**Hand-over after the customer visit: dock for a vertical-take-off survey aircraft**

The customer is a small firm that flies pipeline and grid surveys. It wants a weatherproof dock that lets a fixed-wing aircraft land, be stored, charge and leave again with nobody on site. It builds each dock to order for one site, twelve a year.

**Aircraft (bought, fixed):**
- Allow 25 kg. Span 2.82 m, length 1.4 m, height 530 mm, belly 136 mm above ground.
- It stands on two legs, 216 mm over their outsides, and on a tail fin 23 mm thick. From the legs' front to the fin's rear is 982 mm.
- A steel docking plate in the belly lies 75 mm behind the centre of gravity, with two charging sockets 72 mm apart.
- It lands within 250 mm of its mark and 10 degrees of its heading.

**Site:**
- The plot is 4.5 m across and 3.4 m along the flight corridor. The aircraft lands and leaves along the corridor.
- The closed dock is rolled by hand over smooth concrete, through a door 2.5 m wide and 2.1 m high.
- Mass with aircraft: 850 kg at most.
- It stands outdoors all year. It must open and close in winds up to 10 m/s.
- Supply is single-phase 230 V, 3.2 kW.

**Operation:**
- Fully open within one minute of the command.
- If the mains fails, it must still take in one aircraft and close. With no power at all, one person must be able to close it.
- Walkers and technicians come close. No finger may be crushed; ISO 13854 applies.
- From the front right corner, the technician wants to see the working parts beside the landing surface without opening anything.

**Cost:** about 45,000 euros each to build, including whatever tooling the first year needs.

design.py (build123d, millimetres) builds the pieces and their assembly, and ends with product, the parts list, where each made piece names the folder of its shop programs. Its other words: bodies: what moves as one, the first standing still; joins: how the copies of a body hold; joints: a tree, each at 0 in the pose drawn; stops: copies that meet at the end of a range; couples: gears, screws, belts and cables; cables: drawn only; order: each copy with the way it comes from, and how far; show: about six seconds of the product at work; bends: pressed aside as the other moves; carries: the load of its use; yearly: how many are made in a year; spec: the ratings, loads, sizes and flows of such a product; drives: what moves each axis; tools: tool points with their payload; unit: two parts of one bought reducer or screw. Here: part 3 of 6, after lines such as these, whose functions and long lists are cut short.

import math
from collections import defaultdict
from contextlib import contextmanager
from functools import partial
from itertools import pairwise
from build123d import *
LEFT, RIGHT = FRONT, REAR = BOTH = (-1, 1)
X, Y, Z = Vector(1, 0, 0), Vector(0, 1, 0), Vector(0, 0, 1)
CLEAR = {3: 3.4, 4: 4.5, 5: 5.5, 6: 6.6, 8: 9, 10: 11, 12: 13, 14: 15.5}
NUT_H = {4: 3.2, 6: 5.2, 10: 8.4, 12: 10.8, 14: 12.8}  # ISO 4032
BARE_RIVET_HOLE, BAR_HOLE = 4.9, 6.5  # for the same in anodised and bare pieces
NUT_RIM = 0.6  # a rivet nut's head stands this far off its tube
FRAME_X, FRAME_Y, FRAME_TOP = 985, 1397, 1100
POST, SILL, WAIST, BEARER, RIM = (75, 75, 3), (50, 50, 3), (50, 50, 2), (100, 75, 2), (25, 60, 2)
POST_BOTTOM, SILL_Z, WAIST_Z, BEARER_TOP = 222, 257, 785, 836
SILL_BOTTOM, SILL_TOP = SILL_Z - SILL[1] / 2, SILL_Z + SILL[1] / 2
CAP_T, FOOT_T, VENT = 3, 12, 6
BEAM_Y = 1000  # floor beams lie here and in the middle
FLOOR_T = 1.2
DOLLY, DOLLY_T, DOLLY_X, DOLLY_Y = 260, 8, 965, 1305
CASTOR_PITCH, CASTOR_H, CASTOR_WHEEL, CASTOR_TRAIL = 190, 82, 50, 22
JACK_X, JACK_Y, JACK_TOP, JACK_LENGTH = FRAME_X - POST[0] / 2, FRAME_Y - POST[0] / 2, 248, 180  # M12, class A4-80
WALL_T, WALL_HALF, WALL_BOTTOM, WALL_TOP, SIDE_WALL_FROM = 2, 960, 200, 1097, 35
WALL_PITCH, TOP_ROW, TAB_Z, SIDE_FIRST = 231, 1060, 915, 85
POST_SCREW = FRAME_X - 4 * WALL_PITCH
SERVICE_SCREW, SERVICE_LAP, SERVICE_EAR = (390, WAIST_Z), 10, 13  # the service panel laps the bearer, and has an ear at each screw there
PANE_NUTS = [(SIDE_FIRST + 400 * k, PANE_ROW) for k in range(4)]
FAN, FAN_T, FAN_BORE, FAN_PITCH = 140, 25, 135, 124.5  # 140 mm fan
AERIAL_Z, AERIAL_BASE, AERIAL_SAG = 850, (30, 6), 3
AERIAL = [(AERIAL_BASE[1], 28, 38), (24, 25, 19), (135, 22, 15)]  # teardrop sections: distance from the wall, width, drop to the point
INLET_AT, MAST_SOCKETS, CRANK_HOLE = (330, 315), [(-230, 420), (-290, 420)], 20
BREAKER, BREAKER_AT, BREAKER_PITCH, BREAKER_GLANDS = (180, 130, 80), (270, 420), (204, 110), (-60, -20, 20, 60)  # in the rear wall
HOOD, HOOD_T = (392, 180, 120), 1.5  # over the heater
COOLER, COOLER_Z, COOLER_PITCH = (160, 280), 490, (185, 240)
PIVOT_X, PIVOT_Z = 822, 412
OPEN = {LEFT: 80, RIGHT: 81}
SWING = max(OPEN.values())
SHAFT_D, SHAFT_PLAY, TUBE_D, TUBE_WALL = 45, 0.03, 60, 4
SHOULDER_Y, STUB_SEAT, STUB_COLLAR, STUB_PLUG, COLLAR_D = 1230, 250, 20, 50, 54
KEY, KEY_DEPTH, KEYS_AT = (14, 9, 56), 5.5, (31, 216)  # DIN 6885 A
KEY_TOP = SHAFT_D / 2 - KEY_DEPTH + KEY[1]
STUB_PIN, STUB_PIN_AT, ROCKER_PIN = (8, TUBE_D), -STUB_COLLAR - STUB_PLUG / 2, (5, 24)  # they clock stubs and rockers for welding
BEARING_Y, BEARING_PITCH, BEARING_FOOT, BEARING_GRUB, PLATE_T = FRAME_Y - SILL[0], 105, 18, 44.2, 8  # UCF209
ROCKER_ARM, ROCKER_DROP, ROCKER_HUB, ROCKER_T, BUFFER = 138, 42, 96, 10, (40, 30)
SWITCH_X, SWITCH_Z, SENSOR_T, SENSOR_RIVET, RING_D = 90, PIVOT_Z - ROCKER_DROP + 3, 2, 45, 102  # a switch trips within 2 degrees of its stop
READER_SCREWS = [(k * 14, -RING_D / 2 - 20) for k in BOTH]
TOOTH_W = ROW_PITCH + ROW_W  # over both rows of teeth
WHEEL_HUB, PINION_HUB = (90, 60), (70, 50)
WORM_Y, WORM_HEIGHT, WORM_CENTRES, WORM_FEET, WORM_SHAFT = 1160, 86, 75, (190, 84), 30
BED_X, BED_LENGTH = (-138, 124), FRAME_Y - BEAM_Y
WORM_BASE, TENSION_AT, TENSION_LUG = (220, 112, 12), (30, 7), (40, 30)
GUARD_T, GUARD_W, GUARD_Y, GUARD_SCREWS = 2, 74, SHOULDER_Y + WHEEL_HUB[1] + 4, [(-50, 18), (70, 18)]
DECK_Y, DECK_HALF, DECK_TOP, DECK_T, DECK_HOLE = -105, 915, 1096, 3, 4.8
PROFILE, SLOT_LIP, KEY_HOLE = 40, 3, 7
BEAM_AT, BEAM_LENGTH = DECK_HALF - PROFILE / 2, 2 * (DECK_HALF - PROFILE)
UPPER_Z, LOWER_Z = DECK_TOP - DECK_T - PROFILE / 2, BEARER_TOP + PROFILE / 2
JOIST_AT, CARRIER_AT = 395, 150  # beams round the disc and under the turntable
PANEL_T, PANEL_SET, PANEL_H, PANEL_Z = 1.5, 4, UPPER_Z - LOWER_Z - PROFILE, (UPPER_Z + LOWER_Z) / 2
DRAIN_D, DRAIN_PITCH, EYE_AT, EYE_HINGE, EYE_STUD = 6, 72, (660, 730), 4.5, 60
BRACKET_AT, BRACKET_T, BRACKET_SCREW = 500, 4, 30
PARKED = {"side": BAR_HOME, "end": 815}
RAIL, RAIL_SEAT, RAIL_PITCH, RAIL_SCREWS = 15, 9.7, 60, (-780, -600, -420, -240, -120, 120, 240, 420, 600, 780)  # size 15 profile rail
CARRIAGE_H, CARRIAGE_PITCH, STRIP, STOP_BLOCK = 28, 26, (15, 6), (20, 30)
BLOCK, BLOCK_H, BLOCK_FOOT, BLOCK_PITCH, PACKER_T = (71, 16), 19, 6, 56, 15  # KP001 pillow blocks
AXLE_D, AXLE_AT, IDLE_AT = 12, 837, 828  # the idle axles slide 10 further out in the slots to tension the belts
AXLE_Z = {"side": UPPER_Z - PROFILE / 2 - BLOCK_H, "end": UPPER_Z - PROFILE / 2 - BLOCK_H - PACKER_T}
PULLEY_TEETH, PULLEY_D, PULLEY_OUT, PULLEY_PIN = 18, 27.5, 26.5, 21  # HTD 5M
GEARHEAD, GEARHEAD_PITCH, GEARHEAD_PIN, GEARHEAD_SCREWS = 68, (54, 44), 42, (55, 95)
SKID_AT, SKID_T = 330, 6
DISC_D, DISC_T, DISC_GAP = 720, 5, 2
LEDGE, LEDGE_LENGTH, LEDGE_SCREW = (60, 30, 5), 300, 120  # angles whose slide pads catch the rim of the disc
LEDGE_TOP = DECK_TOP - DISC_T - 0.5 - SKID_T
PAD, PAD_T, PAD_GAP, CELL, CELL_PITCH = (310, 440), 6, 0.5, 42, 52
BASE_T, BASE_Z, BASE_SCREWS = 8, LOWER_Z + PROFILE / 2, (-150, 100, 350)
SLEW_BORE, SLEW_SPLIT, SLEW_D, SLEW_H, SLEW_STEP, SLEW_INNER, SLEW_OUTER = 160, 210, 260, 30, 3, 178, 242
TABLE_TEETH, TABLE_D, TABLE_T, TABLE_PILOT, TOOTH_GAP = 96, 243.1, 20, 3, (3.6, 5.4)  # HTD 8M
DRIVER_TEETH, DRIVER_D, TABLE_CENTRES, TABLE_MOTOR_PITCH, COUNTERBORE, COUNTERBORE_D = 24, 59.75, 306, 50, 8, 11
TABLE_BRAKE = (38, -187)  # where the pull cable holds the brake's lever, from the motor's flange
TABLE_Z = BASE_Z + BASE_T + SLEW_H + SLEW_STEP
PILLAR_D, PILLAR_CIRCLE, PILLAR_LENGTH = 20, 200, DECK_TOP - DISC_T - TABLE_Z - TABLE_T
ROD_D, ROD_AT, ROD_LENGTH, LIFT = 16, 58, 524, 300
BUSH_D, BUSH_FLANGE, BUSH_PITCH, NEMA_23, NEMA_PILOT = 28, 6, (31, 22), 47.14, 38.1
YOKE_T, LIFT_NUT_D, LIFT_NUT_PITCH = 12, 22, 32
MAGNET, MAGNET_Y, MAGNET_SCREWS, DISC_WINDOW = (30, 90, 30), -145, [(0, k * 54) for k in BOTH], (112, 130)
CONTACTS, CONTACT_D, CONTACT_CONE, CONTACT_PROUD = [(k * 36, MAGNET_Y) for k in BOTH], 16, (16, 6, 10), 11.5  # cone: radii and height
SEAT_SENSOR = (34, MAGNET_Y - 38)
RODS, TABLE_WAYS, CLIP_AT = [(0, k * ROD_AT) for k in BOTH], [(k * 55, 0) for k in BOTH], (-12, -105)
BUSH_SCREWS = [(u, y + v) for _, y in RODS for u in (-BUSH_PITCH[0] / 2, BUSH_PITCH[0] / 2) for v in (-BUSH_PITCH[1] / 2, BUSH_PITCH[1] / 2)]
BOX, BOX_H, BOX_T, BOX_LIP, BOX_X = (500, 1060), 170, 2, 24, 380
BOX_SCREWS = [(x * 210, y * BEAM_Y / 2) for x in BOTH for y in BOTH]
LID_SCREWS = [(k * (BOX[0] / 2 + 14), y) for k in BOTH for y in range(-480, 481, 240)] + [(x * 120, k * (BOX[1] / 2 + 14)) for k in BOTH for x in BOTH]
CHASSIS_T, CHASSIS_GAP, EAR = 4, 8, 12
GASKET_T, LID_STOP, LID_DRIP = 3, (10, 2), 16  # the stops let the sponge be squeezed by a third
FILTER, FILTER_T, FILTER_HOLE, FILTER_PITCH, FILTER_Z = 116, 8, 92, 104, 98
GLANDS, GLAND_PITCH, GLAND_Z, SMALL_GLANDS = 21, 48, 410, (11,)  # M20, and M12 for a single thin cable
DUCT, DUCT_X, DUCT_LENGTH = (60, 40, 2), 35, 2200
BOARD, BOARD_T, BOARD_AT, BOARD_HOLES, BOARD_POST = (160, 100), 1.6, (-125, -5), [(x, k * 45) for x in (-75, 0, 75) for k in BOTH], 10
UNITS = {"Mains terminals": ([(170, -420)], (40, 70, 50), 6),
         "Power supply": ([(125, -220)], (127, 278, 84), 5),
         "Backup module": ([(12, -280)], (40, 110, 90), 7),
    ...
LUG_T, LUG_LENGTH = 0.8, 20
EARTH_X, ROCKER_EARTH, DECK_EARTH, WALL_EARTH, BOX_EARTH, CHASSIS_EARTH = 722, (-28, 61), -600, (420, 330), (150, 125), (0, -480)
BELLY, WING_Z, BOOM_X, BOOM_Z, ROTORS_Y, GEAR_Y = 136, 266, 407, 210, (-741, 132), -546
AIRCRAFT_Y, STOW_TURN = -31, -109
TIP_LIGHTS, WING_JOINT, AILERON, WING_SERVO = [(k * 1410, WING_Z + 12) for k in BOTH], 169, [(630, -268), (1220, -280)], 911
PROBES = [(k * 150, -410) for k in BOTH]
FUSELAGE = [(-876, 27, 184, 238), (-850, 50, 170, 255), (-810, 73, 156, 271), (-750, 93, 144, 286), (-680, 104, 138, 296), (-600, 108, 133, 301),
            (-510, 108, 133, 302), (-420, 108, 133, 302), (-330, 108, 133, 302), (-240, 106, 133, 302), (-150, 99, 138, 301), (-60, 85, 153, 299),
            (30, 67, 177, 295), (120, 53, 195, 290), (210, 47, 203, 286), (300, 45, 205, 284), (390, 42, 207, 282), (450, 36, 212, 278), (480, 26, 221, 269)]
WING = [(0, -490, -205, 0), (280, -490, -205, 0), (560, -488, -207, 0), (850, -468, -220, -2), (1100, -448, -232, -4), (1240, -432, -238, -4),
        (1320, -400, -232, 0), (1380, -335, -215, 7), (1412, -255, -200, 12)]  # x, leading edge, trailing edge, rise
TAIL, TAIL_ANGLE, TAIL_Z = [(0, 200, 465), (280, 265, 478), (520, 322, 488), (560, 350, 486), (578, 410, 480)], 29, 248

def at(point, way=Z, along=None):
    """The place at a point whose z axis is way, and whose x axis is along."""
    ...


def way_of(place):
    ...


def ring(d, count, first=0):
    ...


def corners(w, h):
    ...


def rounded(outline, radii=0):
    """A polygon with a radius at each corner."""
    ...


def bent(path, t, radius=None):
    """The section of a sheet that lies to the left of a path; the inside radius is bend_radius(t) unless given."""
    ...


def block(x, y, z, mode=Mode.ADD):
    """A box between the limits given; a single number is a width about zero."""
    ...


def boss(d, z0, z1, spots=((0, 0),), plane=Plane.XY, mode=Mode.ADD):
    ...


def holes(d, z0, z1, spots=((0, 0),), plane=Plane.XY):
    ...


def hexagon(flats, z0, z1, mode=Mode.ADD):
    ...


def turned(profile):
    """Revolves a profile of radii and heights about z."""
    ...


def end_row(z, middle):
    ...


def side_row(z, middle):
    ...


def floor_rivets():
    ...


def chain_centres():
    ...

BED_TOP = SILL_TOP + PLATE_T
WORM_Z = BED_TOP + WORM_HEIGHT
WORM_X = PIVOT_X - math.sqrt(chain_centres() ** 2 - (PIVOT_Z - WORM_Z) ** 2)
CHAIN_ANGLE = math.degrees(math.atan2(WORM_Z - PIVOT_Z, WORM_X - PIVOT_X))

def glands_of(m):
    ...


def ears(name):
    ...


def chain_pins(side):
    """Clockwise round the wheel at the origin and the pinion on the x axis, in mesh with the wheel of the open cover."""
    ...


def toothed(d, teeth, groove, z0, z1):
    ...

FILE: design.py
def make_skid():
    with BuildPart() as skid:
        extrude(Plane.XZ * rounded([(-28, 0), (-18, -SKID_T), (18, -SKID_T), (28, 0)]), 10, dir=Y, both=True)
    return skid.part


def make_slewing_outer_ring():
    with BuildPart() as outer:
        boss(SLEW_D, 0, SLEW_H)
        holes(SLEW_SPLIT + 0.4, 0, SLEW_H)
        holes(CLEAR[6], 0, SLEW_H, ring(SLEW_OUTER, 6))
        holes(COUNTERBORE_D, SLEW_H - COUNTERBORE, SLEW_H, ring(SLEW_OUTER, 6))
    return outer.part


def make_slewing_inner_ring():
    top = SLEW_H + SLEW_STEP
    with BuildPart() as inner:
        boss(SLEW_SPLIT, SLEW_STEP, top)
        holes(SLEW_BORE, SLEW_STEP, top)
        holes(6, top - 16, top, ring(SLEW_INNER, 6, 30))
    return inner.part


def make_table_motor():
    """Hangs under its flange, z = 0: gearbox, motor, brake, encoder."""
    with BuildPart() as motor:
        extrude(rounded(corners(64, 64), 5), 12, dir=-Z)
        boss(32, 0, 4)
        boss(60, -90, -12)
        extrude(Pos(0, 0, -90) * rounded(corners(42, 42), 5), 80, dir=-Z)
        boss(40, -205, -170)
        boss(8, 0, TABLE_BRAKE[0] + 6, [(0, TABLE_BRAKE[1])], Plane.YZ)  # the brake's release lever
        boss(36, -225, -205)
        boss(16, 0, 35, [(0, -155)], Plane.XZ)  # keyed socket
        holes(14.2, -20, 4)
        holes(6, -12, 0, corners(TABLE_MOTOR_PITCH, TABLE_MOTOR_PITCH))
    return motor.part


def make_table_motor_shaft():
    top = TABLE_Z + TABLE_T - BASE_Z
    with BuildPart() as shaft:
        boss(14, -20, top)
        block((6, 7), 14, (12, top), Mode.SUBTRACT)  # flat for the set screw
    return shaft.part


def make_table_pulley():
    with BuildPart() as pulley:
        toothed(DRIVER_D, DRIVER_TEETH, 5.2, 1.5, TABLE_T - 1.5)
        boss(66, 0, 1.5)
        boss(66, TABLE_T - 1.5, TABLE_T)
        boss(44, -16, 0)
        holes(14.02, -16, TABLE_T)
        holes(8, 0, 22, [(0, -8)], Plane.YZ)
    return pulley.part


def make_table_belt():  # teeth left off
    lean = math.degrees(math.asin((TABLE_D - DRIVER_D) / 2 / TABLE_CENTRES))
    with BuildPart() as belt:
        for grown, mode in ((2.6, Mode.ADD), (0, Mode.SUBTRACT)):
            big, small = TABLE_D / 2 + grown, DRIVER_D / 2 + grown
            a, b = (Y * big).rotate(Axis.Z, -lean), X * TABLE_CENTRES + (Y * small).rotate(Axis.Z, -lean)
            with BuildSketch(Plane.XY.offset(2.5)):
                with BuildLine():
                    Line(a, b)
                    ThreePointArc(b, (TABLE_CENTRES + small, 0), (b.X, -b.Y))
                    Line((b.X, -b.Y), (a.X, -a.Y))
                    ThreePointArc((a.X, -a.Y), (-big, 0), a)
                make_face()
            extrude(amount=15, dir=Z, mode=mode)
    return belt.part


def make_ball_bush():  # LMH16L
    with BuildPart() as bush:
        extrude(rounded(corners(48, 34), 8), BUSH_FLANGE, dir=Z)
        boss(BUSH_D, -64, 0)
        holes(ROD_D + 0.04, -64, BUSH_FLANGE)
        holes(CLEAR[4], 0, BUSH_FLANGE, corners(*BUSH_PITCH))
    return bush.part


def make_lift_motor():  # NEMA 23
    with BuildPart() as motor:
        extrude(rounded(corners(57, 57), 4), 80, dir=Z)
        boss(44, 80, 100)  # encoder
        boss(NEMA_PILOT, -1.6, 0)
        holes(13, 6, 100, corners(NEMA_23 + 2, NEMA_23 + 2))
        holes(5, 0, 6, corners(NEMA_23, NEMA_23))
        holes(12.2, -1.6, 30)
    return motor.part


def make_lift_screw():
    with BuildPart() as screw:
        boss(12, -395, 30)
    return screw.part


def make_lift_nut():
    with BuildPart() as nut:
        boss(42, -6, 0)
        boss(LIFT_NUT_D, 0, 24)
        holes(12.1, -6, 24)
        holes(CLEAR[4], -6, 0, ring(LIFT_NUT_PITCH, 4, 45))
    return nut.part


def make_holding_magnet():  # its face is flush with the pad
    w, l, h = MAGNET
    with BuildPart() as magnet:
        block(w, l, (PAD_T - h, PAD_T))
        block(w, l + 32, (-6, 0))
        holes(4, -6, 0, MAGNET_SCREWS)
    return magnet.part


def make_contact_bush():  # its cone finds a socket in the aircraft's belly, and keeps it from turning
    foot, tip, height = CONTACT_CONE
    with BuildPart() as bush:
        turned([(4, -22), (CONTACT_D / 2, -22), (CONTACT_D / 2, PAD_T), (foot, PAD_T), (tip, PAD_T + height), (4, PAD_T + height)])
    return bush.part


def make_contact_pin():  # drawn as the aircraft presses it in; free, it stands 3 higher
    with BuildPart() as pin:
        boss(8, -30, PAD_T + CONTACT_PROUD)
    return pin.part


def make_unit(name):
    """An electric unit on two ears, with a row of terminals along one edge of its top."""
    _, (w, l, h), poles = UNITS[name]
    with BuildPart() as unit:
        block(w, l, (0, h))
        block((-w / 2, 16 - w / 2), l, (h - 10, h), Mode.SUBTRACT)
        for k in range(poles):
            y = (k - (poles - 1) / 2) * 10
            block((2 - w / 2, 14 - w / 2), (y - 4, y + 4), (h - 10, h))
        block(w + 2 * EAR, 20, (0, 2))
        holes(CLEAR[4], 0, 2, ears(name))
    return unit.part


def make_filter(depth):
    """Its grille lies on the outside of a wall, z = 0."""
    with BuildPart() as case:
        extrude(rounded(corners(FILTER, FILTER), 4), FILTER_T, dir=Z)
        block(FILTER_HOLE - 2, FILTER_HOLE - 2, (-depth, 0))
        holes(FILTER_HOLE - 10, -depth, 2)
        for y in range(-36, 37, 12):
            block(FILTER_HOLE - 12, (y - 3, y + 3), (2, FILTER_T), Mode.SUBTRACT)
        holes(CLEAR[4], 0, FILTER_T, corners(FILTER_PITCH, FILTER_PITCH))
    return case.part


def make_gland(m, flats, height, bore):
    r = flats / 2 - 1
    with BuildPart() as gland:
        boss(m, -10, 0)
        hexagon(flats, 0, 6)
        turned([(0, 6), (r, 6), (r, height - 6), (0.7 * r, height), (0, height)])
        holes(bore, -10, height)
    return gland.part


def make_grommet(bore, hole, grip):
    r = hole / 2
    with BuildPart() as grommet:
        turned([(bore / 2, 1.5), (r + 1, 1.5), (r + 2, 0), (r, 0), (r, -grip), (r + 0.8, -grip), (r - 0.5, -grip - 2), (bore / 2, -grip - 2)])
    return grommet.part


def make_cable_duct():
    w, h, wall = DUCT
    with BuildPart() as duct:
        block(w, DUCT_LENGTH, (0, h))
        block(w - 2 * wall, DUCT_LENGTH, (wall, h), Mode.SUBTRACT)
        holes(BARE_RIVET_HOLE, 0, wall, [(0, k * BEAM_Y) for k in (-1, 0, 1)])
        holes(10, 0, wall, [(0, y) for y in range(-900, 901, 200)])  # drains
    return duct.part


def make_heater():
    half = BOX_SCREWS[-1][0]
    with BuildPart() as heater:
        block(2 * half + 24, 40, (0, 2))
        block(2 * half - 40, 60, (2, 60))
        for x in range(-160, 161, 40):
            block((x - 12, x + 12), 60, (40, 60), Mode.SUBTRACT)
        holes(CLEAR[6], 0, 2, [(k * half, 0) for k in BOTH])
    return heater.part


def make_fan_frame():
    with BuildPart() as frame:
        for z in (0, FAN_T - 3.5):
            extrude(Pos(0, 0, z) * rounded(corners(FAN, FAN), 7), 3.5, dir=Z)
        boss(FAN - 1, 0, FAN_T)
        holes(FAN_BORE, 0, FAN_T)
        for d in range(124, 50, -18):  # finger guard
            boss(d, 0, 2)
            holes(d - 4, 0, 2)
        block(FAN - 2, 5, (0, 3))
        block(5, FAN - 2, (0, 3))
        boss(44, 0, 3)
        boss(8, 0, 16)
        holes(CLEAR[4], 0, FAN_T, corners(FAN_PITCH, FAN_PITCH))
    return frame.part


def make_fan_rotor():
    with BuildPart() as rotor:
        boss(44, 4, FAN_T - 2)
        with Locations(*(Rot(0, 0, 360 * k / 7) * Pos(41, 0, 13.5) * Rot(30, 0, 0) for k in range(7))):
            Box(46, 18, 1.5)
        holes(8.1, 4, 16.1)
    return rotor.part


def make_cooler():
    """Its flange lies on the wall's inside, z = 0; the hot fins stand out of the wall."""
    with BuildPart() as cooler:
        block(COOLER[0] + 46, COOLER[1] + 20, (-12, 0))
        block(*COOLER, (-80, 44))
        for x in range(-66, 67, 22):
            block((x - 7, x + 7), COOLER[1], (10, 44), Mode.SUBTRACT)
        holes(110, -80, -72, [(0, k * 65) for k in BOTH])
        holes(6, -12, 0, corners(*COOLER_PITCH))
    return cooler.part


def teardrop(width, drop):
    """Round above, and pointed below."""
    r = width / 2
    x, y = r * math.sqrt(1 - (r / drop) ** 2), -r * r / drop
    return Face(Wire([Edge.make_three_point_arc((x, y), (0, r), (-x, y)), Edge.make_line((-x, y), (0, -drop)), Edge.make_line((0, -drop), (x, y))]))


def make_aerial():
    with BuildPart() as aerial:
        loft([Pos(0, -AERIAL_SAG, z) * teardrop(width, drop) for z, width, drop in AERIAL], ruled=True)
    return aerial.part


def make_aerial_base():
    r, height = AERIAL_BASE[0] / 2, AERIAL_BASE[1]
    with BuildPart() as base:
        turned([(0, -12), (8, -12), (8, 0), (r, 0), (r, height - 1), (r - 1, height), (0, height)])
    return base.part


def make_stop_body():
    with BuildPart() as body:
        boss(29.5, 0, 11)
        boss(22, -14, 0)
        block(13, 13, (-47, -14))
        holes(12.2, 3, 11)
    return body.part


def make_stop_head():
    with BuildPart() as head:
        turned([(0, 8), (6, 8), (6, 20), (20, 24), (20, 33), (12, 39), (0, 39)])
    return head.part


def make_panel_fitting(m, depth, head, height, hollow):
    """A button, sounder or socket whose thread passes through a wall, z = 0."""
    with BuildPart() as fitting:
        turned([(0, -depth), (m / 2, -depth), (m / 2, 0), (head / 2, 0), (head / 2, height - 1), (head / 2 - 1, height), (0, height)])
        holes(head - 7, height - hollow, height)
    return fitting.part


def make_release_knob():
    with BuildPart() as knob:
        turned([(0, -20), (8, -20), (8, 0), (11, 0), (11, 5), (4, 5), (4, 22), (16, 26), (16, 34), (0, 36)])
    return knob.part


def make_crank_plug():
    r = CRANK_HOLE / 2
    with BuildPart() as plug:
        turned([(0, -WALL_T - 2), (r - 0.5, -WALL_T - 2), (r + 0.8, -WALL_T), (r, -WALL_T), (r, 0), (r + 3, 0), (r + 2, 2), (0, 2)])
    return plug.part


def make_breaker():
    """Its flange lies on the wall's inside, z = 0; the flap and the main switch stand out of the wall."""
    w, h, depth = BREAKER
    with BuildPart() as case:
        block(w + 44, h + 20, (-12, 0))
        block(w, h, (10 - depth, 10))
        block((-w / 2 + 8, 20), h - 30, (10, 22))  # flap over the breakers
        boss(50, 10, 18, [(55, 0)])
        block((49, 61), 46, (18, 36))  # handle of the main switch
        boss(20, -depth, 10 - depth, [(x, 0) for x in BREAKER_GLANDS])
        holes(6, -12, 0, corners(*BREAKER_PITCH))
    return case.part


def make_mains_inlet():
    with BuildPart() as inlet:
        boss(20, -20, 0)
        boss(34, 0, 30)
        holes(26, 10, 30)
        boss(3, 10, 26, ring(13, 3, 90))
    return inlet.part


# The aircraft, a bought unit

def fuselage_section(y, half, low, high):
    power = 2 / (2 + min(max((half - 27) / 60, 0), 1) * 1.1)
    signed = lambda v: math.copysign(abs(v) ** power, v)
    turns = [2 * math.pi * k / 24 for k in range(24)]
    return Wire([Edge.make_spline([Vector(half * signed(math.sin(t)), y, (low + high) / 2 - (high - low) / 2 * signed(math.cos(t))) for t in turns], periodic=True)])


def aerofoil(x, lead, trail, z, thick=0.115):
    chord = trail - lead
    upper = [(1, 0.03), (0.75, 0.27), (0.5, 0.44), (0.28, 0.5), (0.1, 0.39), (0.025, 0.22)]
    points = [Vector(x, lead + u * chord, z + v * thick * chord) for u, v in [*upper, (0, 0), *((u, -v) for u, v in upper[::-1])]]
    return Wire([Edge.make_spline(points), Edge.make_line(points[-1], points[0])])


def propeller(radius, chord):
    """Two blades along y about the z axis."""
    rows = [(0.03, 0.4), (0.15, 0.7), (0.33, 1), (0.6, 0.8), (0.85, 0.5), (1, 0.2)]
    blade = Solid.make_loft([Pos(0, f * radius) * Rot(0, 22 - 14 * f, 0) * Wire.make_ellipse(c * chord / 2, 2.5, Plane.XZ) for f, c in rows])
    return Solid.make_cylinder(15, 16, Plane.XY.offset(-8)).fuse(blade, Rot(0, 0, 180) * blade)

def make_airframe():
    with BuildPart() as airframe:
        add(Solid.make_loft([fuselage_section(*row) for row in FUSELAGE]))
        add(Solid.make_loft([aerofoil(k * x, lead, trail, WING_Z + rise) for k, rows in ((-1, WING[:0:-1]), (1, WING)) for x, lead, trail, rise in rows], True))
        for k in BOTH:
            add(Pos(0, 0, TAIL_Z) * Rot(0, -k * TAIL_ANGLE, 0) * Solid.make_loft([aerofoil(k * max(x, 20), lead, trail, 0, 0.085) for x, lead, trail in TAIL], True))
            extrude(Plane.YZ.offset(k * BOOM_X) * rounded([(-520, BOOM_Z - 18), (-250, BOOM_Z - 18), (-280, WING_Z), (-470, WING_Z), (-520, BOOM_Z + 18)], 8), 18, dir=X, both=True)  # pylon
            holes(28, -ROTORS_Y[1], -ROTORS_Y[0], [(k * BOOM_X, BOOM_Z)], Plane.XZ)
            extrude(Plane.YZ.offset(k * WING_SERVO) * rounded([(-370, WING_Z - 8), (-320, WING_Z - 27), (-275, WING_Z - 8)], [0, 30, 0]), 12, dir=X, both=True)  # servo fairing
            (near, first), (far, second) = AILERON
            hinge = [(k * near, first), (k * far, second)]
            extrude(Pos(0, 0, WING_Z) * bent(hinge, 2), 20, dir=Z, mode=Mode.SUBTRACT)
            for x, y in hinge:
                block((x - 1, x + 1), (y, -190), (WING_Z - 20, WING_Z + 20), Mode.SUBTRACT)
            _, lead, trail, _ = WING[0]
            groove = Face(aerofoil(k * WING_JOINT, lead - 4, trail + 4, WING_Z, 0.15), [aerofoil(k * WING_JOINT, lead + 2, trail - 10, WING_Z, 0.105)])
            extrude(groove, 2, dir=X * k, mode=Mode.SUBTRACT)
        add(Rot(0, -90, 0) * Solid.make_loft([aerofoil(0, 290, 410, 0, 0.18), aerofoil(225, 195, 440, 0, 0.1)], True))  # the fin that the tail stands on
        extrude(Pos(0, -318, 294) * rounded(corners(132, 160), 6), 20, dir=Z, mode=Mode.SUBTRACT)  # parachute bay
        extrude(Pos(0, DECK_Y + MAGNET_Y - AIRCRAFT_Y, BELLY - 6) * rounded(corners(108, 120), 10), 36, dir=Z)  # steel-faced docking plate
        block(250, (-900, 100), (0, BELLY), Mode.SUBTRACT)  # flat belly
        extrude(Pos(0, -640, 268) * (rounded(corners(116, 220), 24) - rounded(corners(112, 216), 22)), 40, dir=Z, mode=Mode.SUBTRACT)  # seam of the battery hatch
        holes(12, 205, 245, TIP_LIGHTS, Plane.XZ)
        holes(10, 208, WING_Z - 10, PROBES)
        holes(84, 292, 310, [(0, -98)])
        holes(34, 288, 310, [(0, -12)])
        holes(46, 870, 880, [(0, 211)], Plane.XZ)
        block(150, (GEAR_Y - 19, GEAR_Y + 19), (BELLY - 5, BELLY + 2), Mode.SUBTRACT)
        with Locations(*((x, DECK_Y + y - AIRCRAFT_Y, BELLY + CONTACT_PROUD / 2) for x, y in CONTACTS)):
            Cone(CONTACT_CONE[0] + 0.5, CONTACT_CONE[0] + 0.5 - CONTACT_PROUD, CONTACT_PROUD, mode=Mode.SUBTRACT)
    return airframe.part


def make_parachute_lid():
    with BuildPart() as lid:
        extrude(Pos(0, -318, 294) * rounded(corners(131, 159), 6), 6, dir=Z)
    return lid.part


def make_round_hatch():
    with BuildPart() as hatch:
        boss(83, 292, 301, [(0, -98)])
    return hatch.part


def make_satellite_aerial():
    with BuildPart() as aerial:
        boss(33, 288, 342, [(0, -12)])
        fillet(aerial.edges().sort_by(Axis.Z)[-1], 4)
    return aerial.part


def make_nose_camera():
    with BuildPart() as camera:
        boss(45, 870, 879, [(0, 211)], Plane.XZ)
        holes(24, 877, 879, [(0, 211)], Plane.XZ)
    return camera.part


def make_tip_light():
    with BuildPart() as light:
        boss(12, 205, 245, plane=Plane.XZ)
        fillet(light.edges().filter_by(GeomType.CIRCLE), 4)
    return light.part


def make_pusher():  # the aircraft parks it at this angle, clear of the rear bar
    with BuildPart() as pusher:
        boss(40, -503, -480, [(0, 245)], Plane.XZ)
        add(Pos(0, 508, 245) * Rot(0, 118, 0) * Rot(90, 0, 0) * propeller(225, 40))
    return pusher.part


def make_speed_probe():
    with BuildPart() as probe:
        boss(10, 208, WING_Z - 10)
        boss(7, -10, 60, [(0, 213)], Plane.XZ)
    return probe.part


def make_landing_gear():
    top = BELLY + 2
    with BuildPart() as gear:
        for t, mode in ((0, Mode.ADD), (7, Mode.SUBTRACT)):
            half = [(108 - t, 8 - t), (104 - t, 70), (74 - 0.6 * t, top - t)]
            extrude(Plane.XZ.offset(-GEAR_Y) * rounded(half + [(-x, z) for x, z in half[::-1]], [0, 150, 30 - t, 30 - t, 150, 0]), 18.5, dir=Y, both=True, mode=mode)
        for k in BOTH:
            block((k * 96, k * 112), (GEAR_Y - 35, GEAR_Y + 35), (0, 9))
    return gear.part


def make_rotor_boom():
    with BuildPart() as boom:
        boss(28, 35 - ROTORS_Y[1], -35 - ROTORS_Y[0], [(0, BOOM_Z)], Plane.XZ)
    return boom.part


def make_lift_rotor():
    with BuildPart() as rotor:
        boss(66, -38, -14)
        boss(20, -46, -36)
        add(Pos(0, 0, -50) * propeller(265, 52))
    return rotor.part


def make_motor_mount():
    with BuildPart() as mount:
        turned([(0, -14), (35, -14), (35, 13), (32, 16), (26, 16), (26, 13), (0, 13)])
    return mount.part


# Putting it together: where each copy stands, what it moves with, what holds it, and in what order it comes
# Set screws and all screws in tapped holes go in with thread-locker

SIDES = ("front", "right", "rear", "left")
PLACES, BODIES, JOINS, ORDER = defaultdict(list), defaultdict(list), [], []
BENDS, WIPED = [], defaultdict(list)  # what seals give way to; the screw heads that each end blade sweeps
BENCHES, MOVING = [ORDER], ["frame"]


def listed(vector):
    return [round(v, 4) + 0.0 for v in Vector(vector)]


@contextmanager
def body(name):
    MOVING.append(name)
    yield
    MOVING.pop()


@contextmanager
def aside(name, *path):
    """What is built here comes in as one; the path leads from its place outward."""
    BENCHES.append([])
    yield
    ORDER.append({"group": name, "steps": BENCHES.pop()})
    put(["@" + name], *path)


def copies(piece, *places):
    names = [f"{piece}-{len(PLACES[piece]) + k + 1}" for k in range(len(places))]
    PLACES[piece] += places
    BODIES[MOVING[-1]] += names
    return names


def put(names, *path, **words):
    if len(path) == 1:
        words.update({"from": listed(path[0].normalized()), "travel": round(path[0].length)})
    elif path:
        words["path"] = [listed(move) for move in path]
    BENCHES[-1].append({"put": names, **words})
    return names


def one(piece, place, *path, **words):
    return put(copies(piece, place), *path, **words)[0]


def fit(piece, places, travel=50, *onward):
    """Each copy comes in along its own z axis; onward leads from there to the open."""
    names, ways = copies(piece, *places), defaultdict(list)
    for name, place in zip(names, places):
        ways[tuple(listed(way_of(place)))].append(name)
    for way, together in ways.items():
        put(together, Vector(way) * travel, *onward)
    return names


def on(place, spots, z=0, way=1):
    return [place * at((x, y, z), Z * way) for x, y in spots]


def join(kind, first, *others):
    JOINS.extend([first, other, kind] for other in others)


def rivet_nuts(m, holder, places):  # each bulges behind the wall when it is set
    join("crimp", holder, *fit(f"Rivet nut M{m}", places))


def hammer_nuts(m, places):
    """Each place lies on a profile's face with x along the slot; the nut drops in and turns a quarter."""
    for place in places:
        one(f"Hammer nut M{m}", place * Pos(0, 0, -SLOT_LIP), way_of(place) * 15, turn={"at": listed(place.position), "axis": listed(way_of(place)), "angle": 90})


def earth_stud(name, t):
    """A screw through a sheet, t thick, with its lug and nut."""
    fit("Button screw M6x12", [EARTHS[name] * at((0, 0, -t), -Z)])
    fit("Earth lug", [EARTHS[name]])
    fit("Lock nut M6", [EARTHS[name] * Pos(0, 0, LUG_T)])


def earth_screw(name, screw="Button screw M6x10"):
    fit("Earth lug", [EARTHS[name]])
    fit(screw, [EARTHS[name] * Pos(0, 0, LUG_T)])


def frame_side(k):
    """The foot of a side of the frame: x along it, y inward."""
    return Rot(0, 0, 90 * k) * Pos(0, -(FRAME_X if k % 2 else FRAME_Y))


def deck_side(k):
    return Pos(0, DECK_Y) * Rot(0, 0, 90 * k) * Pos(0, -DECK_HALF)


def facing(side):
    """The same with y up and z outward."""
    return side * Rot(90, 0, 0)


def lying(point, way, along, up, t):
    """The place of a flat piece, t thick, that lies against a point toward way, either side up."""
    normal = along.cross(up)
    return at(Vector(point) + way * t * (normal.dot(way) < 0), normal, along)


def pivot(side):
    """x outward, y up."""
    return at((side * PIVOT_X, 0, PIVOT_Z), Y * -side, X * side)


def cover(side):
    return pivot(side) * Rot(0, 0, -OPEN[side])


def shaft(side):
    """The axes of torque tube and rockers."""
    return cover(side) * Rot(0, 0, SWING)


def on_shaft(side, end, y):
    """z toward that end, x toward the keys."""
    return at((side * PIVOT_X, end * y, PIVOT_Z), Y * end, -cover(side).x_axis.direction)


QUARTERS = [(LEFT, FRONT), (RIGHT, FRONT), (RIGHT, REAR), (LEFT, REAR)]
CLAD = [quarter for quarter in QUARTERS if quarter != (RIGHT, FRONT)]  # the fourth bay has the service panel, and a clear pane above the bearer
EYES = [Pos(side * EYE_AT[0], DECK_Y + end * EYE_AT[1], DECK_TOP) * Rot(0, 0, turn) for (side, end), turn in zip(QUARTERS, (0, 0, 60, 0))]
BOX_PLACE = Pos(BOX_X, -BEAM_Y / 2, SILL_TOP + NUT_RIM)
CHASSIS = BOX_PLACE * Pos(0, 0, BOX_T + CHASSIS_GAP + CHASSIS_T)
HEATER_SCREWS = [(x - BOX_X, 0) for x, y in BOX_SCREWS if y > 0]
BOX_ENDS = [facing(BOX_PLACE * Rot(0, 0, turn) * Pos(0, -BOX[1] / 2)) for turn in (0, 180)]
LID = BOX_PLACE * Pos(0, 0, BOX_H + LID_STOP[1] + BOX_T) * Rot(0, 180, 0)
EARTHS = {"chassis": CHASSIS * at(CHASSIS_EARTH, Z, Y), "box": BOX_ENDS[0] * at((*BOX_EARTH, -BOX_T), -Z, -X), "lid": LID * at((*CHASSIS_EARTH, BOX_T), Z, Y),
          "wall": facing(frame_side(2)) * at((*WALL_EARTH, NUT_RIM), -Z), "deck": deck_side(0) * at((DECK_EARTH, PROFILE / 2, BEARER_TOP), -Z),
          **{("frame", side): at((side * EARTH_X, -BEAM_Y, SILL_TOP + NUT_RIM), Z, Y) for side in BOTH},
          **{("cover", side): at((shaft(side) * Pos(ROCKER_EARTH)).position + Y * (ROCKER_T / 2 - BEAM_Y), Y, X * -side) for side in BOTH}}


def tensioner(side, x):
    """On the axis of the chain's tension screw, x outward of the gearmotor's middle."""
    return at((side * (WORM_X + x), WORM_Y + TENSION_AT[0], BED_TOP + TENSION_AT[1]), X * side)


def weld_frame():
    feet = [Pos(side * JACK_X, end * JACK_Y, POST_BOTTOM) * Rot(0, 0, 90 * k) for k, (side, end) in enumerate(QUARTERS)]
    posts, rails = [one("Corner post", feet[0])], []
    for k in range(4):
        pieces = ("Side sill", "Deck bearer", "Side rim") if k % 2 else ("End sill", "End waist", "End rim")
        levels = ((SILL, SILL_Z), (BEARER, BEARER_TOP - BEARER[1] / 2) if k % 2 else (WAIST, WAIST_Z), (RIM, FRAME_TOP - RIM[1] / 2))
        out = way_of(facing(frame_side(k))) * 150
        rails.append([one(piece, frame_side(k) * Pos(0, section[0] / 2, z), out) for piece, (section, z) in zip(pieces, levels)])
        if k < 3:
            posts.append(one("Corner post", feet[k + 1], out))
        for rail in rails[k]:
            join("weld", rail, posts[k], posts[(k + 1) % 4])
    for post, foot in zip(posts, feet):
        join("weld", post, one("Post cap", foot * Pos(0, 0, FRAME_TOP - CAP_T - POST_BOTTOM), Z * 20), one("Foot plate", foot * Pos(0, 0, -FOOT_T), Z * -20))
    beams = fit("Floor beam", [Pos(0, k * BEAM_Y, SILL_Z) for k in (-1, 0, 1)], -80)
    for beam in beams:
        join("weld", beam, rails[1][0], rails[3][0])
    for side, k in ((LEFT, 3), (RIGHT, 1)):
        sill, bearer, rim = rails[k]
        lower = frame_side(k) * Pos(0, WAIST[0] / 2, (SILL_TOP + BEARER_TOP - BEARER[1]) / 2)
        upper = frame_side(k) * Pos(0, RIM[0] / 2, (BEARER_TOP + FRAME_TOP - RIM[1]) / 2)
        join("weld", one("Lower strut", lower * Rot(0, 90, 0), X * side * 80), sill, bearer)
        strut = one("Upper strut", upper * Rot(0, 90, 0), X * side * 80)
        join("weld", strut, bearer, rim)
        bed = one("Drive bed", lying((side * WORM_X, WORM_Y, SILL_TOP), Z, X * side, Y, PLATE_T), Z * 40)
        join("weld", bed, beams[2], rails[2][0], *fit("Tension lug", [tensioner(side, BED_X[1])]))
        for end in BOTH:
            plate = one("Bearing plate", lying((side * PIVOT_X, end * BEARING_Y, PIVOT_Z), Y * end, X, Z, PLATE_T), Y * end * 80)
            join("weld", plate, rails[1 + end][0], posts[QUARTERS.index((side, end))])
            if (side, end) in CLAD:
                spot = (side * FRAME_X, end * SIDE_FIRST, TAB_Z)
                tab = one("Wall tab", lying(spot, X * -side, Y * end, Z, CAP_T), X * side * 20)
                join("weld", tab, strut)
                rivet_nuts(6, tab, [at(spot, X * side)])
        rivet_nuts(6, bearer, [Pos(side * (DECK_HALF + BRACKET_SCREW), end * BRACKET_AT, BEARER_TOP) for end in BOTH])
        rivet_nuts(12, sill, [Pos(side * (PIVOT_X + ROCKER_ARM), end * BEAM_Y, SILL_TOP) for end in BOTH])
    for k in range(4):
        face, half = facing(frame_side(k)), FRAME_Y if k % 2 else FRAME_X
        for rail, z in zip(rails[k], (SILL_Z, WAIST_Z, TOP_ROW)):
            rivet_nuts(6, rail, on(face, (side_row if k % 2 else end_row)(z, 0)))
        for way, post in zip(BOTH, (posts[k], posts[(k + 1) % 4])):
            rivet_nuts(6, post, on(face, [(way * (half - POST_SCREW), z) for z in (SILL_Z, WAIST_Z, TOP_ROW)]))
    rivet_nuts(6, rails[1][1], [at((FRAME_X, -y, z), X) for y, z in (SERVICE_SCREW, *PANE_NUTS)])
    top = Pos(0, 0, SILL_TOP)
    for beam, y in zip(beams, (-BEAM_Y, 0, BEAM_Y)):
        if y <= 0:
            rivet_nuts(6, beam, on(top, [(-x, y) for x, _ in HEATER_SCREWS] + (HEATER_SCREWS if y == 0 else [])))
        if y:
            rivet_nuts(12, beam, on(top, [(side * (PIVOT_X - ROCKER_ARM), y) for side in BOTH]))
    for side in BOTH:
        rivet_nuts(6, beams[0], [EARTHS["frame", side] * Pos(0, 0, -NUT_RIM)])
        earth_screw(("frame", side), "Button screw M6x16")


def fit_dollies():
    for k, (side, end) in enumerate(QUARTERS):
        middle, jack = Pos(side * DOLLY_X, end * DOLLY_Y, CASTOR_H), Pos(side * JACK_X, end * JACK_Y)
        with aside(f"dolly {k + 1}", Z * -60):
            one("Dolly plate", lying(middle.position, Z, X * side, Y * end, DOLLY_T))
            stems = [place * Rot(0, 0, 90) for place in on(middle, corners(CASTOR_PITCH, CASTOR_PITCH))]
            put(copies("Castor fork", *stems) + copies("Castor wheel", *stems), Z * -40)
            fit("Lock nut M10", [stem * Pos(0, 0, DOLLY_T) for stem in stems])
            one("Jack stud", jack * Pos(0, 0, JACK_TOP), Z * 60)
            fit("Nut M12", [jack * at((0, 0, CASTOR_H), -Z), jack * Pos(0, 0, CASTOR_H + DOLLY_T)], JACK_LENGTH)
            fit("Nut M12", [jack * Pos(0, 0, POST_BOTTOM - FOOT_T - NUT_H[12])])


def fit_shaft(side, name):
    outer_rise = (ROCKER_ARM - BUFFER[0] / 2) * math.tan(math.radians(SWING - OPEN[side]))
    seats = [(Pos(side * (PIVOT_X + way * ROCKER_ARM), end * BEAM_Y), rise) for way, rise in ((1, outer_rise), (-1, 0)) for end in BOTH]
    fit("Nut M12", [seat * Pos(0, 0, SILL_TOP + NUT_RIM) for seat, _ in seats])
    tops = [seat * Pos(0, 0, PIVOT_Z - ROCKER_DROP + rise) for seat, rise in seats]
    put(copies("Buffer", *tops) + copies("Buffer stud", *tops), Z * 60)
    bearings = [on_shaft(side, end, BEARING_Y) * Rot(180, 0, 0) for end in BOTH]
    housings = [at(place.position, way_of(place), X * -side) for place in bearings]
    with aside(f"{name} shaft", Z * 130, X * -side * 400, Y * 3000), body(f"{name} cover"):
        torque_tube = one("Torque tube", shaft(side))
        for end, bearing, housing in zip(BOTH, bearings, housings):
            shoulder, out = on_shaft(side, end, SHOULDER_Y), Y * end * 500
            station = shaft(side) * Pos(0, 0, -side * end * BEAM_Y)
            join("weld", torque_tube, one("Rocker", station * Pos(0, 0, -ROCKER_T / 2), out), one("Stub shaft", shoulder, out))
            join("press", torque_tube, *fit("Rocker pin", [station * at((0, -ROCKER_HUB / 2, 0), -Y)]), *fit("Stub pin", [shoulder * at((TUBE_D / 2, 0, STUB_PIN_AT), X)], 80))
            if end == FRONT:
                join("glue", torque_tube, one("Magnet ring", on_shaft(side, end, BEAM_Y + SILL[0] / 2 + SENSOR_T + 3), out))
                earth_screw(("cover", side))
            else:
                fit("Shaft key", [shoulder * at((k * (SHAFT_D / 2 - KEY_DEPTH), 0, KEYS_AT[0]), X * k, Z) for k in BOTH])
                one("Chain wheel", shoulder, out)
                fit("Set screw M8x16", [shoulder * at((KEY_TOP + 16, 0, (WHEEL_HUB[1] + TOOTH_W) / 2), X)])
            with body("frame"):
                fixed = copies("Bearing housing", housing)
            put(fixed + copies("Bearing ring", bearing), out)
            fit("Set screw M8x10", [bearing * at(((SHAFT_D - SHAFT_PLAY) / 2 + 10, 0, BEARING_GRUB), X)])
    for housing in housings:
        fit("Bolt M14x45", on(housing, corners(BEARING_PITCH, BEARING_PITCH), -PLATE_T, -1), 100)
        fit("Lock nut M14", on(housing, corners(BEARING_PITCH, BEARING_PITCH), BEARING_FOOT), 21, X * -side * 300, Z * 900)
    face = at((side * PIVOT_X, -BEAM_Y - SILL[0] / 2, PIVOT_Z), -Y, X)
    switches = [(k * SWITCH_X, SWITCH_Z - PIVOT_Z) for k in BOTH]
    with aside(f"{name} sensors", Y * -80):
        one("Sensor plate", face)
        fit("Limit switch", on(face, switches))
        fit("Switch nut", on(face, switches, SENSOR_T) + on(face, switches, 0, -1))
        one("Shaft reader", face * Pos(0, 0, SENSOR_T), Y * -50)
        fit("Cap screw M4x25", on(face, READER_SCREWS, SENSOR_T + 16))
        fit("Lock nut M4", on(face, READER_SCREWS, 0, -1))
    fit("Long rivet", on(face, [(k * SENSOR_RIVET, SILL_Z - PIVOT_Z) for k in BOTH], SENSOR_T))


def fit_cover_drive(side, name):
    case = at((side * WORM_X, WORM_Y, WORM_Z), Z, X * side)
    chain = Pos(0, SHOULDER_Y + TOOTH_W / 2) * pivot(side) * Rot(0, 0, CHAIN_ANGLE)
    tooth_gap = (chain * Pos(max(chain_pins(side), key=lambda pin: pin.X))).position - (chain * Pos(chain_centres(), 0)).position
    shoulder = at((side * WORM_X, SHOULDER_Y, WORM_Z), Y, tooth_gap)
    with aside(f"{name} gearmotor", Z * 150):
        fixed = copies("Worm box", case) + copies("Planetary stage", case) + copies("Cover motor", case)
        with body(f"{name} pinion"):
            put(fixed + copies("Worm shaft", shoulder))
            fit("Pinion key", [shoulder * at((WORM_SHAFT / 2 - 4, 0, 28), X, Z)])
    fit("Bolt M10x35", on(case, corners(*WORM_FEET), -WORM_HEIGHT - PLATE_T, -1), 80)
    fit("Lock nut M10", on(case, corners(*WORM_FEET), WORM_BASE[2] - WORM_HEIGHT), 20)
    with body(f"{name} pinion"):
        one("Pinion", shoulder, Y * 200)
        fit("Set screw M8x16", [shoulder * at((WORM_SHAFT / 2 + 3 + 16, 0, (PINION_HUB[1] + TOOTH_W) / 2), X)], 25)
    one(f"{name.title()} chain", chain, in_place="wound")  # its connecting link is left off
    fit("Nut M10", [tensioner(side, BED_X[1] + FOOT_T)])
    fit("Bolt M10x45", [tensioner(side, WORM_BASE[0] / 2 + 45)], 60)
    foot = Pos(side * WORM_X, GUARD_Y, BED_TOP)
    one(f"{name.title()} chain guard", facing(foot), Z * 172, X * -side * 100 + Z * 105, X * -side * 100, Z * 700)
    fit("Button screw M6x10", on(foot, [(side * x, y) for x, y in GUARD_SCREWS], GUARD_T))


def fit_floor():
    halves = [Pos(0, 0, SILL_BOTTOM - FLOOR_T) * Rot(0, 0, turn) for turn in (0, 180)]
    fit("Floor", halves, -60)
    fit("Medium rivet", [place for half in halves for place in on(half, floor_rivets(), 0, -1)])
    ducts = [Pos(k * DUCT_X, 0, SILL_TOP) for k in BOTH]
    fit("Cable duct", ducts)
    fit("Long rivet", [place for duct in ducts for place in on(duct, [(0, k * BEAM_Y) for k in (-1, 0, 1)], DUCT[2])])
    one("Heater", Pos(-BOX_X, 0, SILL_TOP + NUT_RIM), Z * 900)
    one("Heater hood", facing(Pos(-BOX_X, 0, SILL_TOP + NUT_RIM + 2)), Z * 900)
    fit("Button screw M6x16", on(Pos(0, 0, SILL_TOP + NUT_RIM), HEATER_SCREWS, 2 + HOOD_T))


def fit_control_box():
    with aside("control box", Z * 900):
        box = one("Control box", BOX_PLACE)
        join("press", box, *fit("Clinch nut", on(BOX_PLACE, LID_SCREWS, BOX_H - BOX_T, -1), 15))
        for piece, m in (("Gland", 20), ("Small gland", 12)):
            glands = [BOX_PLACE * at((-BOX[0] / 2, y, GLAND_Z - SILL_TOP - NUT_RIM), -X) for y in glands_of(m)]
            fit(piece, glands)
            fit(f"{piece} nut", [gland * at((0, 0, -BOX_T), -Z) for gland in glands])
        earth_stud("box", BOX_T)
    fit("Spacer", on(BOX_PLACE, BOX_SCREWS, BOX_T), 200)
    with aside("chassis", Z * 110, X * 8, Z * 800):
        one("Chassis plate", CHASSIS * Pos(0, 0, -CHASSIS_T))
        earth_stud("chassis", CHASSIS_T)
        for name, (spots, _, _) in UNITS.items():
            fit(name, on(CHASSIS, spots), 120)
        fit("Cap screw M4x6", [place for name, (spots, _, _) in UNITS.items() for unit in on(CHASSIS, spots) for place in on(unit, ears(name), 2)], 120)
        board = CHASSIS * Pos(BOARD_AT)
        fit("Board post", on(board, BOARD_HOLES), 120)
        one("Interlock board", board * Pos(0, 0, BOARD_POST), Z * 120)
        fit("Cap screw M3x6", on(board, BOARD_HOLES, BOARD_POST + BOARD_T), 120)
    fit("Cap screw M6x25", on(CHASSIS, BOX_SCREWS), 200)
    for piece, end in zip(("Exit filter", "Filter fan"), BOX_ENDS):
        middle, screws = end * Pos(0, FILTER_Z), corners(FILTER_PITCH, FILTER_PITCH)
        fit(piece, [middle], 80)
        fit("Cap screw M4x16", on(middle, screws, FILTER_T))
        fit("Lock nut M4", on(middle, screws, -BOX_T, -1), 14, Z * 900)
    one("Box gasket", BOX_PLACE * Pos(0, 0, BOX_H), Z * 700)
    fit("Lid stop", on(BOX_PLACE, LID_SCREWS, BOX_H))
    with aside("lid", Z * 700):
        one("Box lid", LID)
        earth_stud("lid", BOX_T)
    fit("Button screw M6x12", on(LID, LID_SCREWS, 0, -1))


def slide_in(piece, place, length, *path):
    """A profile whose end screws slide with their heads along the slots of its neighbours."""
    with aside(f"{piece.lower()} {len(PLACES[piece]) + 1}", *path):
        one(piece, place)
        fit("Button screw M8x20", [place * at((0, 0, k * (length / 2 + SLOT_LIP)), Z * k) for k in BOTH])


def build_deck_frame():
    deck, edge, away = Pos(0, DECK_Y), PROFILE / 2, 2 * DECK_HALF
    slide_in("Deck beam", deck * at((0, -JOIST_AT, UPPER_Z), X, Z), BEAM_LENGTH)
    for k in BOTH:
        slide_in("Disc trimmer", deck * at((k * JOIST_AT, 0, UPPER_Z), Y), 2 * JOIST_AT - PROFILE, X * k * away)
    slide_in("Deck beam", deck * at((0, JOIST_AT, UPPER_Z), X, Z), BEAM_LENGTH, X * away)
    for k in BOTH:
        for piece, x in (("Ring joist", -EYE_AT[0]), ("Seam joist", 0), ("Ring joist", EYE_AT[0])):
            slide_in(piece, deck * at((x, k * (BEAM_AT + JOIST_AT) / 2, UPPER_Z), Y * k), BEAM_AT - JOIST_AT - PROFILE, X * away)
    for k in (1, 3, 0, 2):
        along = deck_side(k).x_axis.direction * away
        if k == 0:
            for end in BOTH:
                slide_in("Deck beam", deck * at((0, end * CARRIER_AT, LOWER_Z), X, Z), BEAM_LENGTH, Y * end * away)
        slide_in("Deck beam", deck_side(k) * at((0, edge, UPPER_Z), X, Z), BEAM_LENGTH, along)
        slide_in("Deck mullion", deck_side(k) * Pos(0, edge, PANEL_Z), PANEL_H, along)
        slide_in("Deck beam", deck_side(k) * at((0, edge, LOWER_Z), X, Z), BEAM_LENGTH, along)
        one("Nut strip", facing(deck_side(k)) * Pos(0, UPPER_Z, -SLOT_LIP - STRIP[1]), along)
    fit("Deck post", [deck * Pos(x, y, PANEL_Z) for x, y in corners(2 * BEAM_AT, 2 * BEAM_AT)], 280)


def fit_infill_panels():
    for k in range(4):
        side, out = deck_side(k), way_of(facing(deck_side(k)))
        for way, piece in ((1, "Infill panel"), (-1, "Mirrored infill panel")):
            seats = [side * at((way * x, PROFILE / 2, PANEL_Z), X * way * inward, Z) for x, inward in ((PROFILE / 2, 1), (DECK_HALF - PROFILE, -1))]
            hammer_nuts(6, seats)
            one(piece, side * Pos(0, PANEL_SET, PANEL_Z), out * 60)
            fit("Button screw M6x10", [seat * Pos(0, 0, PANEL_T) for seat in seats])


def rail_face(k):
    return facing(deck_side(k)) * Pos(0, UPPER_Z)


def pair_on(k):
    """The pair of bars that rides on a side's rail."""
    return "end" if k % 2 else "side"


def axle_at(k):
    """The rear and left axles are driven."""
    return AXLE_AT if k % 4 > 1 else IDLE_AT


def axle_place(k):
    return facing(deck_side(k)) * Pos(0, AXLE_Z[pair_on(k + 1)], axle_at(k) - DECK_HALF)


def axle_ends(k):
    return [facing(deck_side(k - way)) * Pos(way * axle_at(k), AXLE_Z[pair_on(k + 1)]) for way in BOTH]


def fit_pillow_blocks(k):
    packed = pair_on(k + 1) == "end"
    for end in axle_ends(k):
        seat, out = end * Pos(0, 0, -PROFILE / 2), way_of(end) * 80
        bolts = [seat * at((way * BLOCK_PITCH / 2, BLOCK_H, 0), -Y, X) for way in BOTH]
        hammer_nuts(6, [bolt * Pos(0, 0, -PACKER_T * packed) for bolt in bolts])
        if packed:
            one("Block packer", seat * at((0, BLOCK_H, 0), Y, X), Z * -60, out)
        fixed = copies("Pillow block", seat)
        with body(f"{SIDES[k]} axle"):
            put(fixed + copies("Pillow ring", seat), Z * -60, out)
        fit("Cap screw M6x30" if packed else "Cap screw M6x16", [bolt * Pos(0, 0, BLOCK_FOOT) for bolt in bolts])


def fit_axle(k, driven):
    middle, turning = axle_place(k), f"{SIDES[k]} axle"
    if driven:
        plate, screws = middle * Pos(0, 0, GEARHEAD / 2), [(0, -y) for y in GEARHEAD_SCREWS]
        hammer_nuts(6, [place * Rot(0, 0, 90) for place in on(plate, screws, BRACKET_T, -1)])
        with aside(f"{SIDES[k]} bar gearmotor", way_of(middle) * -60):
            fixed = copies("Bar gearhead", middle) + copies("Bar motor", middle)
            with body(turning):
                put(fixed + copies("Gearhead sleeve", middle))
            fit("Gearhead plate", [plate])
            fit("Countersunk screw M4x12", on(plate, corners(*GEARHEAD_PITCH), BRACKET_T))
        fit("Button screw M6x12", on(plate, screws, 0, -1))
    with body(turning):
        axle = one("Cross axle", middle * Rot(90, 0, 0), middle.x_axis.direction * 1900)
        fit("Set screw M4x5", [end * at((0, -AXLE_D / 2 - 5, -PROFILE / 2 - 12), -Y) for end in axle_ends(k)])
        fit("Bar pulley", axle_ends(k))
        pins = [end * Pos(0, 0, PULLEY_PIN) for end in axle_ends(k)] + [middle * Pos(GEARHEAD_PIN, 0)] * driven
        join("press", axle, *fit("Spring pin", [pin * at((0, 10, 0), -Y) for pin in pins]))


def fit_disc_ledges():
    face = PROFILE / 2 - JOIST_AT
    for k in range(4):
        side = Pos(0, DECK_Y) * Rot(0, 0, 90 * k)
        seats, place = [side * at((way * LEDGE_SCREW, face, UPPER_Z), Y) for way in BOTH], side * at((0, face, LEDGE_TOP), -Z, -X)
        hammer_nuts(6, seats)
        ledge = one("Disc ledge", place, way_of(seats[0]) * 10, Z * 60)
        fit("Button screw M6x16", [seat * Pos(0, 0, LEDGE[2]) for seat in seats], 80, Z * 100)
        join("glue", ledge, *fit("Skid", on(place, [(way * LEDGE_SCREW, LEDGE[0] - 10) for way in BOTH]), -20))


def build_lift():
    """The rods line up all four bushes before the screws of bushes and pillars are tightened."""
    wheel, top, pillars = Pos(0, DECK_Y, TABLE_Z), Pos(0, DECK_Y, DECK_TOP), ring(PILLAR_CIRCLE, 4, 45)
    yoke = top * Pos(0, 0, PAD_GAP - ROD_LENGTH - YOKE_T)
    one("Belt wheel", wheel)
    fixed = copies("Lift motor", wheel * Pos(0, 0, TABLE_T))
    with body("lift screw"):
        put(fixed + copies("Lift screw", wheel * Pos(0, 0, TABLE_T)), Z * 600)
    fit("Cap screw M4x16", on(wheel, corners(NEMA_23, NEMA_23), TABLE_T + 6), 180)
    fit("Cable clip", on(wheel, [CLIP_AT], TABLE_T))
    fit("Cap screw M4x10", on(wheel, [CLIP_AT], TABLE_T + 2))
    fit("Ball bush", on(wheel, RODS, TABLE_T), 250)
    with body("pad"):
        fit("Lift rod", on(yoke, RODS, YOKE_T), 600)
    fit("Cap screw M4x16", on(wheel, BUSH_SCREWS, TABLE_T + BUSH_FLANGE))
    with body("pad"):
        one("Yoke", yoke, Z * -60)
        fit("Cap screw M8x25", on(yoke, RODS, 0, -1))
        one("Lift nut", yoke, Z * -60)
        fit("Cap screw M4x16", on(yoke, ring(LIFT_NUT_PITCH, 4, 45), -6, -1))
    fit("Ball bush", on(top, RODS, -DISC_T - BUSH_FLANGE), 100)
    with aside("disc", Z * 200):
        one("Disc", top * Pos(0, 0, -DISC_T))
        fit("Pillar", on(wheel, pillars, TABLE_T), -50)
        fit("Countersunk screw M6x16", on(top, pillars))
    fit("Cap screw M6x25", on(wheel, pillars, COUNTERBORE, -1))
    fit("Countersunk screw M4x20", on(top, BUSH_SCREWS))
    for x, y in BUSH_SCREWS:
        fit("Lock nut M4", on(top, [(x, y)], -DISC_T - BUSH_FLANGE, -1), 20, X * x, Y * math.copysign(DISC_D, y))


def build_turntable():
    base, wheel = Pos(0, DECK_Y, BASE_Z), Pos(0, DECK_Y, TABLE_Z)
    screws = [(x, k * CARRIER_AT) for x in BASE_SCREWS for k in BOTH]
    motor, pulley = base * Pos(TABLE_CENTRES, 0), wheel * Pos(TABLE_CENTRES, 0)
    hammer_nuts(6, on(base, screws))
    one("Turntable base", base, Z * 300)
    fit("Cap screw M6x16", on(base, screws, BASE_T))
    fixed = copies("Slewing outer ring", base * Pos(0, 0, BASE_T))
    with body("turntable"):
        put(fixed + copies("Slewing inner ring", base * Pos(0, 0, BASE_T)), Z * 300)
    fit("Cap screw M6x30", on(base, ring(SLEW_OUTER, 6), BASE_T + SLEW_H - COUNTERBORE))
    fixed = copies("Table motor", motor)
    with body("table pulley"):
        put(fixed + copies("Table motor shaft", motor), Z * -120)
    fit("Cap screw M6x16", on(motor, corners(TABLE_MOTOR_PITCH, TABLE_MOTOR_PITCH), BASE_T))
    with body("table pulley"):
        one("Table pulley", pulley, Z * 250)
        fit("Set screw M8x16", [pulley * at((22, 0, -8), X)], 30)
    fit_disc_ledges()
    with body("turntable"):
        with aside("lift", Z * 600):
            build_lift()
        fit("Cap screw M6x30", on(wheel, ring(SLEW_INNER, 6, 30), TABLE_T), 220)
    one("Table belt", wheel, in_place="wound")  # endless: laid round the ring beforehand, and slipped over the wheels with the motor slid in
    pad = Pos(0, DECK_Y, DECK_TOP + PAD_GAP)
    with body("pad"):
        with aside("pad", Z * 100):
            one("Pad", pad)
            put(copies("Contact bush", *on(pad, CONTACTS)) + copies("Contact pin", *on(pad, CONTACTS)), Z * 60)
            fit("Thin nut M16", on(pad, CONTACTS, 0, -1))
            fit("Limit switch", on(pad, [SEAT_SENSOR], PAD_T - 18, -1))  # sees the docking plate once the aircraft is seated
            fit("Switch nut", on(pad, [SEAT_SENSOR], 0, -1), 70)
            fit("Holding magnet", [pad * Pos(0, MAGNET_Y)], -70)
            fit("Countersunk screw M4x12", on(pad * Pos(0, MAGNET_Y), MAGNET_SCREWS, PAD_T))
        fit("Countersunk screw M8x20", on(pad, RODS[:1], PAD_T))
        fit("Button screw M8x20", on(pad, RODS[1:], PAD_T))


def fit_rails():
    for k in range(4):
        face, out = rail_face(k), way_of(rail_face(k)) * 60
        names = copies("Rail", face)
        for way in BOTH:
            with body(f"{SIDES[(k + way) % 4]} bar"):
                names += copies("Carriage", face * Pos(way * PARKED[pair_on(k)], 0))
        put(names, out)
        fit("Cap screw M4x20", on(face, [(x, 0) for x in RAIL_SCREWS], RAIL_SEAT))
        one("Stop tab" if k % 2 else "Centre stop", face * at((STOP_BLOCK[0] / 2, 0, 0), -X, Z), out)
        fit("Cap screw M4x40", [face * Pos(0, 0, STOP_BLOCK[1])])
        one("Bar belt", face * Pos((axle_at(k + 1) - axle_at(k - 1)) / 2, AXLE_Z[pair_on(k)] - UPPER_Z), in_place="wound")  # endless: slipped over the pulleys with the idle axle slid in
    switches = [rail_face(0) * Pos(BEAM_AT, 0), rail_face(1) * Pos(-BEAM_AT, 0)]
    hammer_nuts(4, [place * Rot(0, 0, 90) for place in switches])
    fit("Home switch", switches)
    fit("Cap screw M4x20", [place * Pos(0, 0, 10) for place in switches])
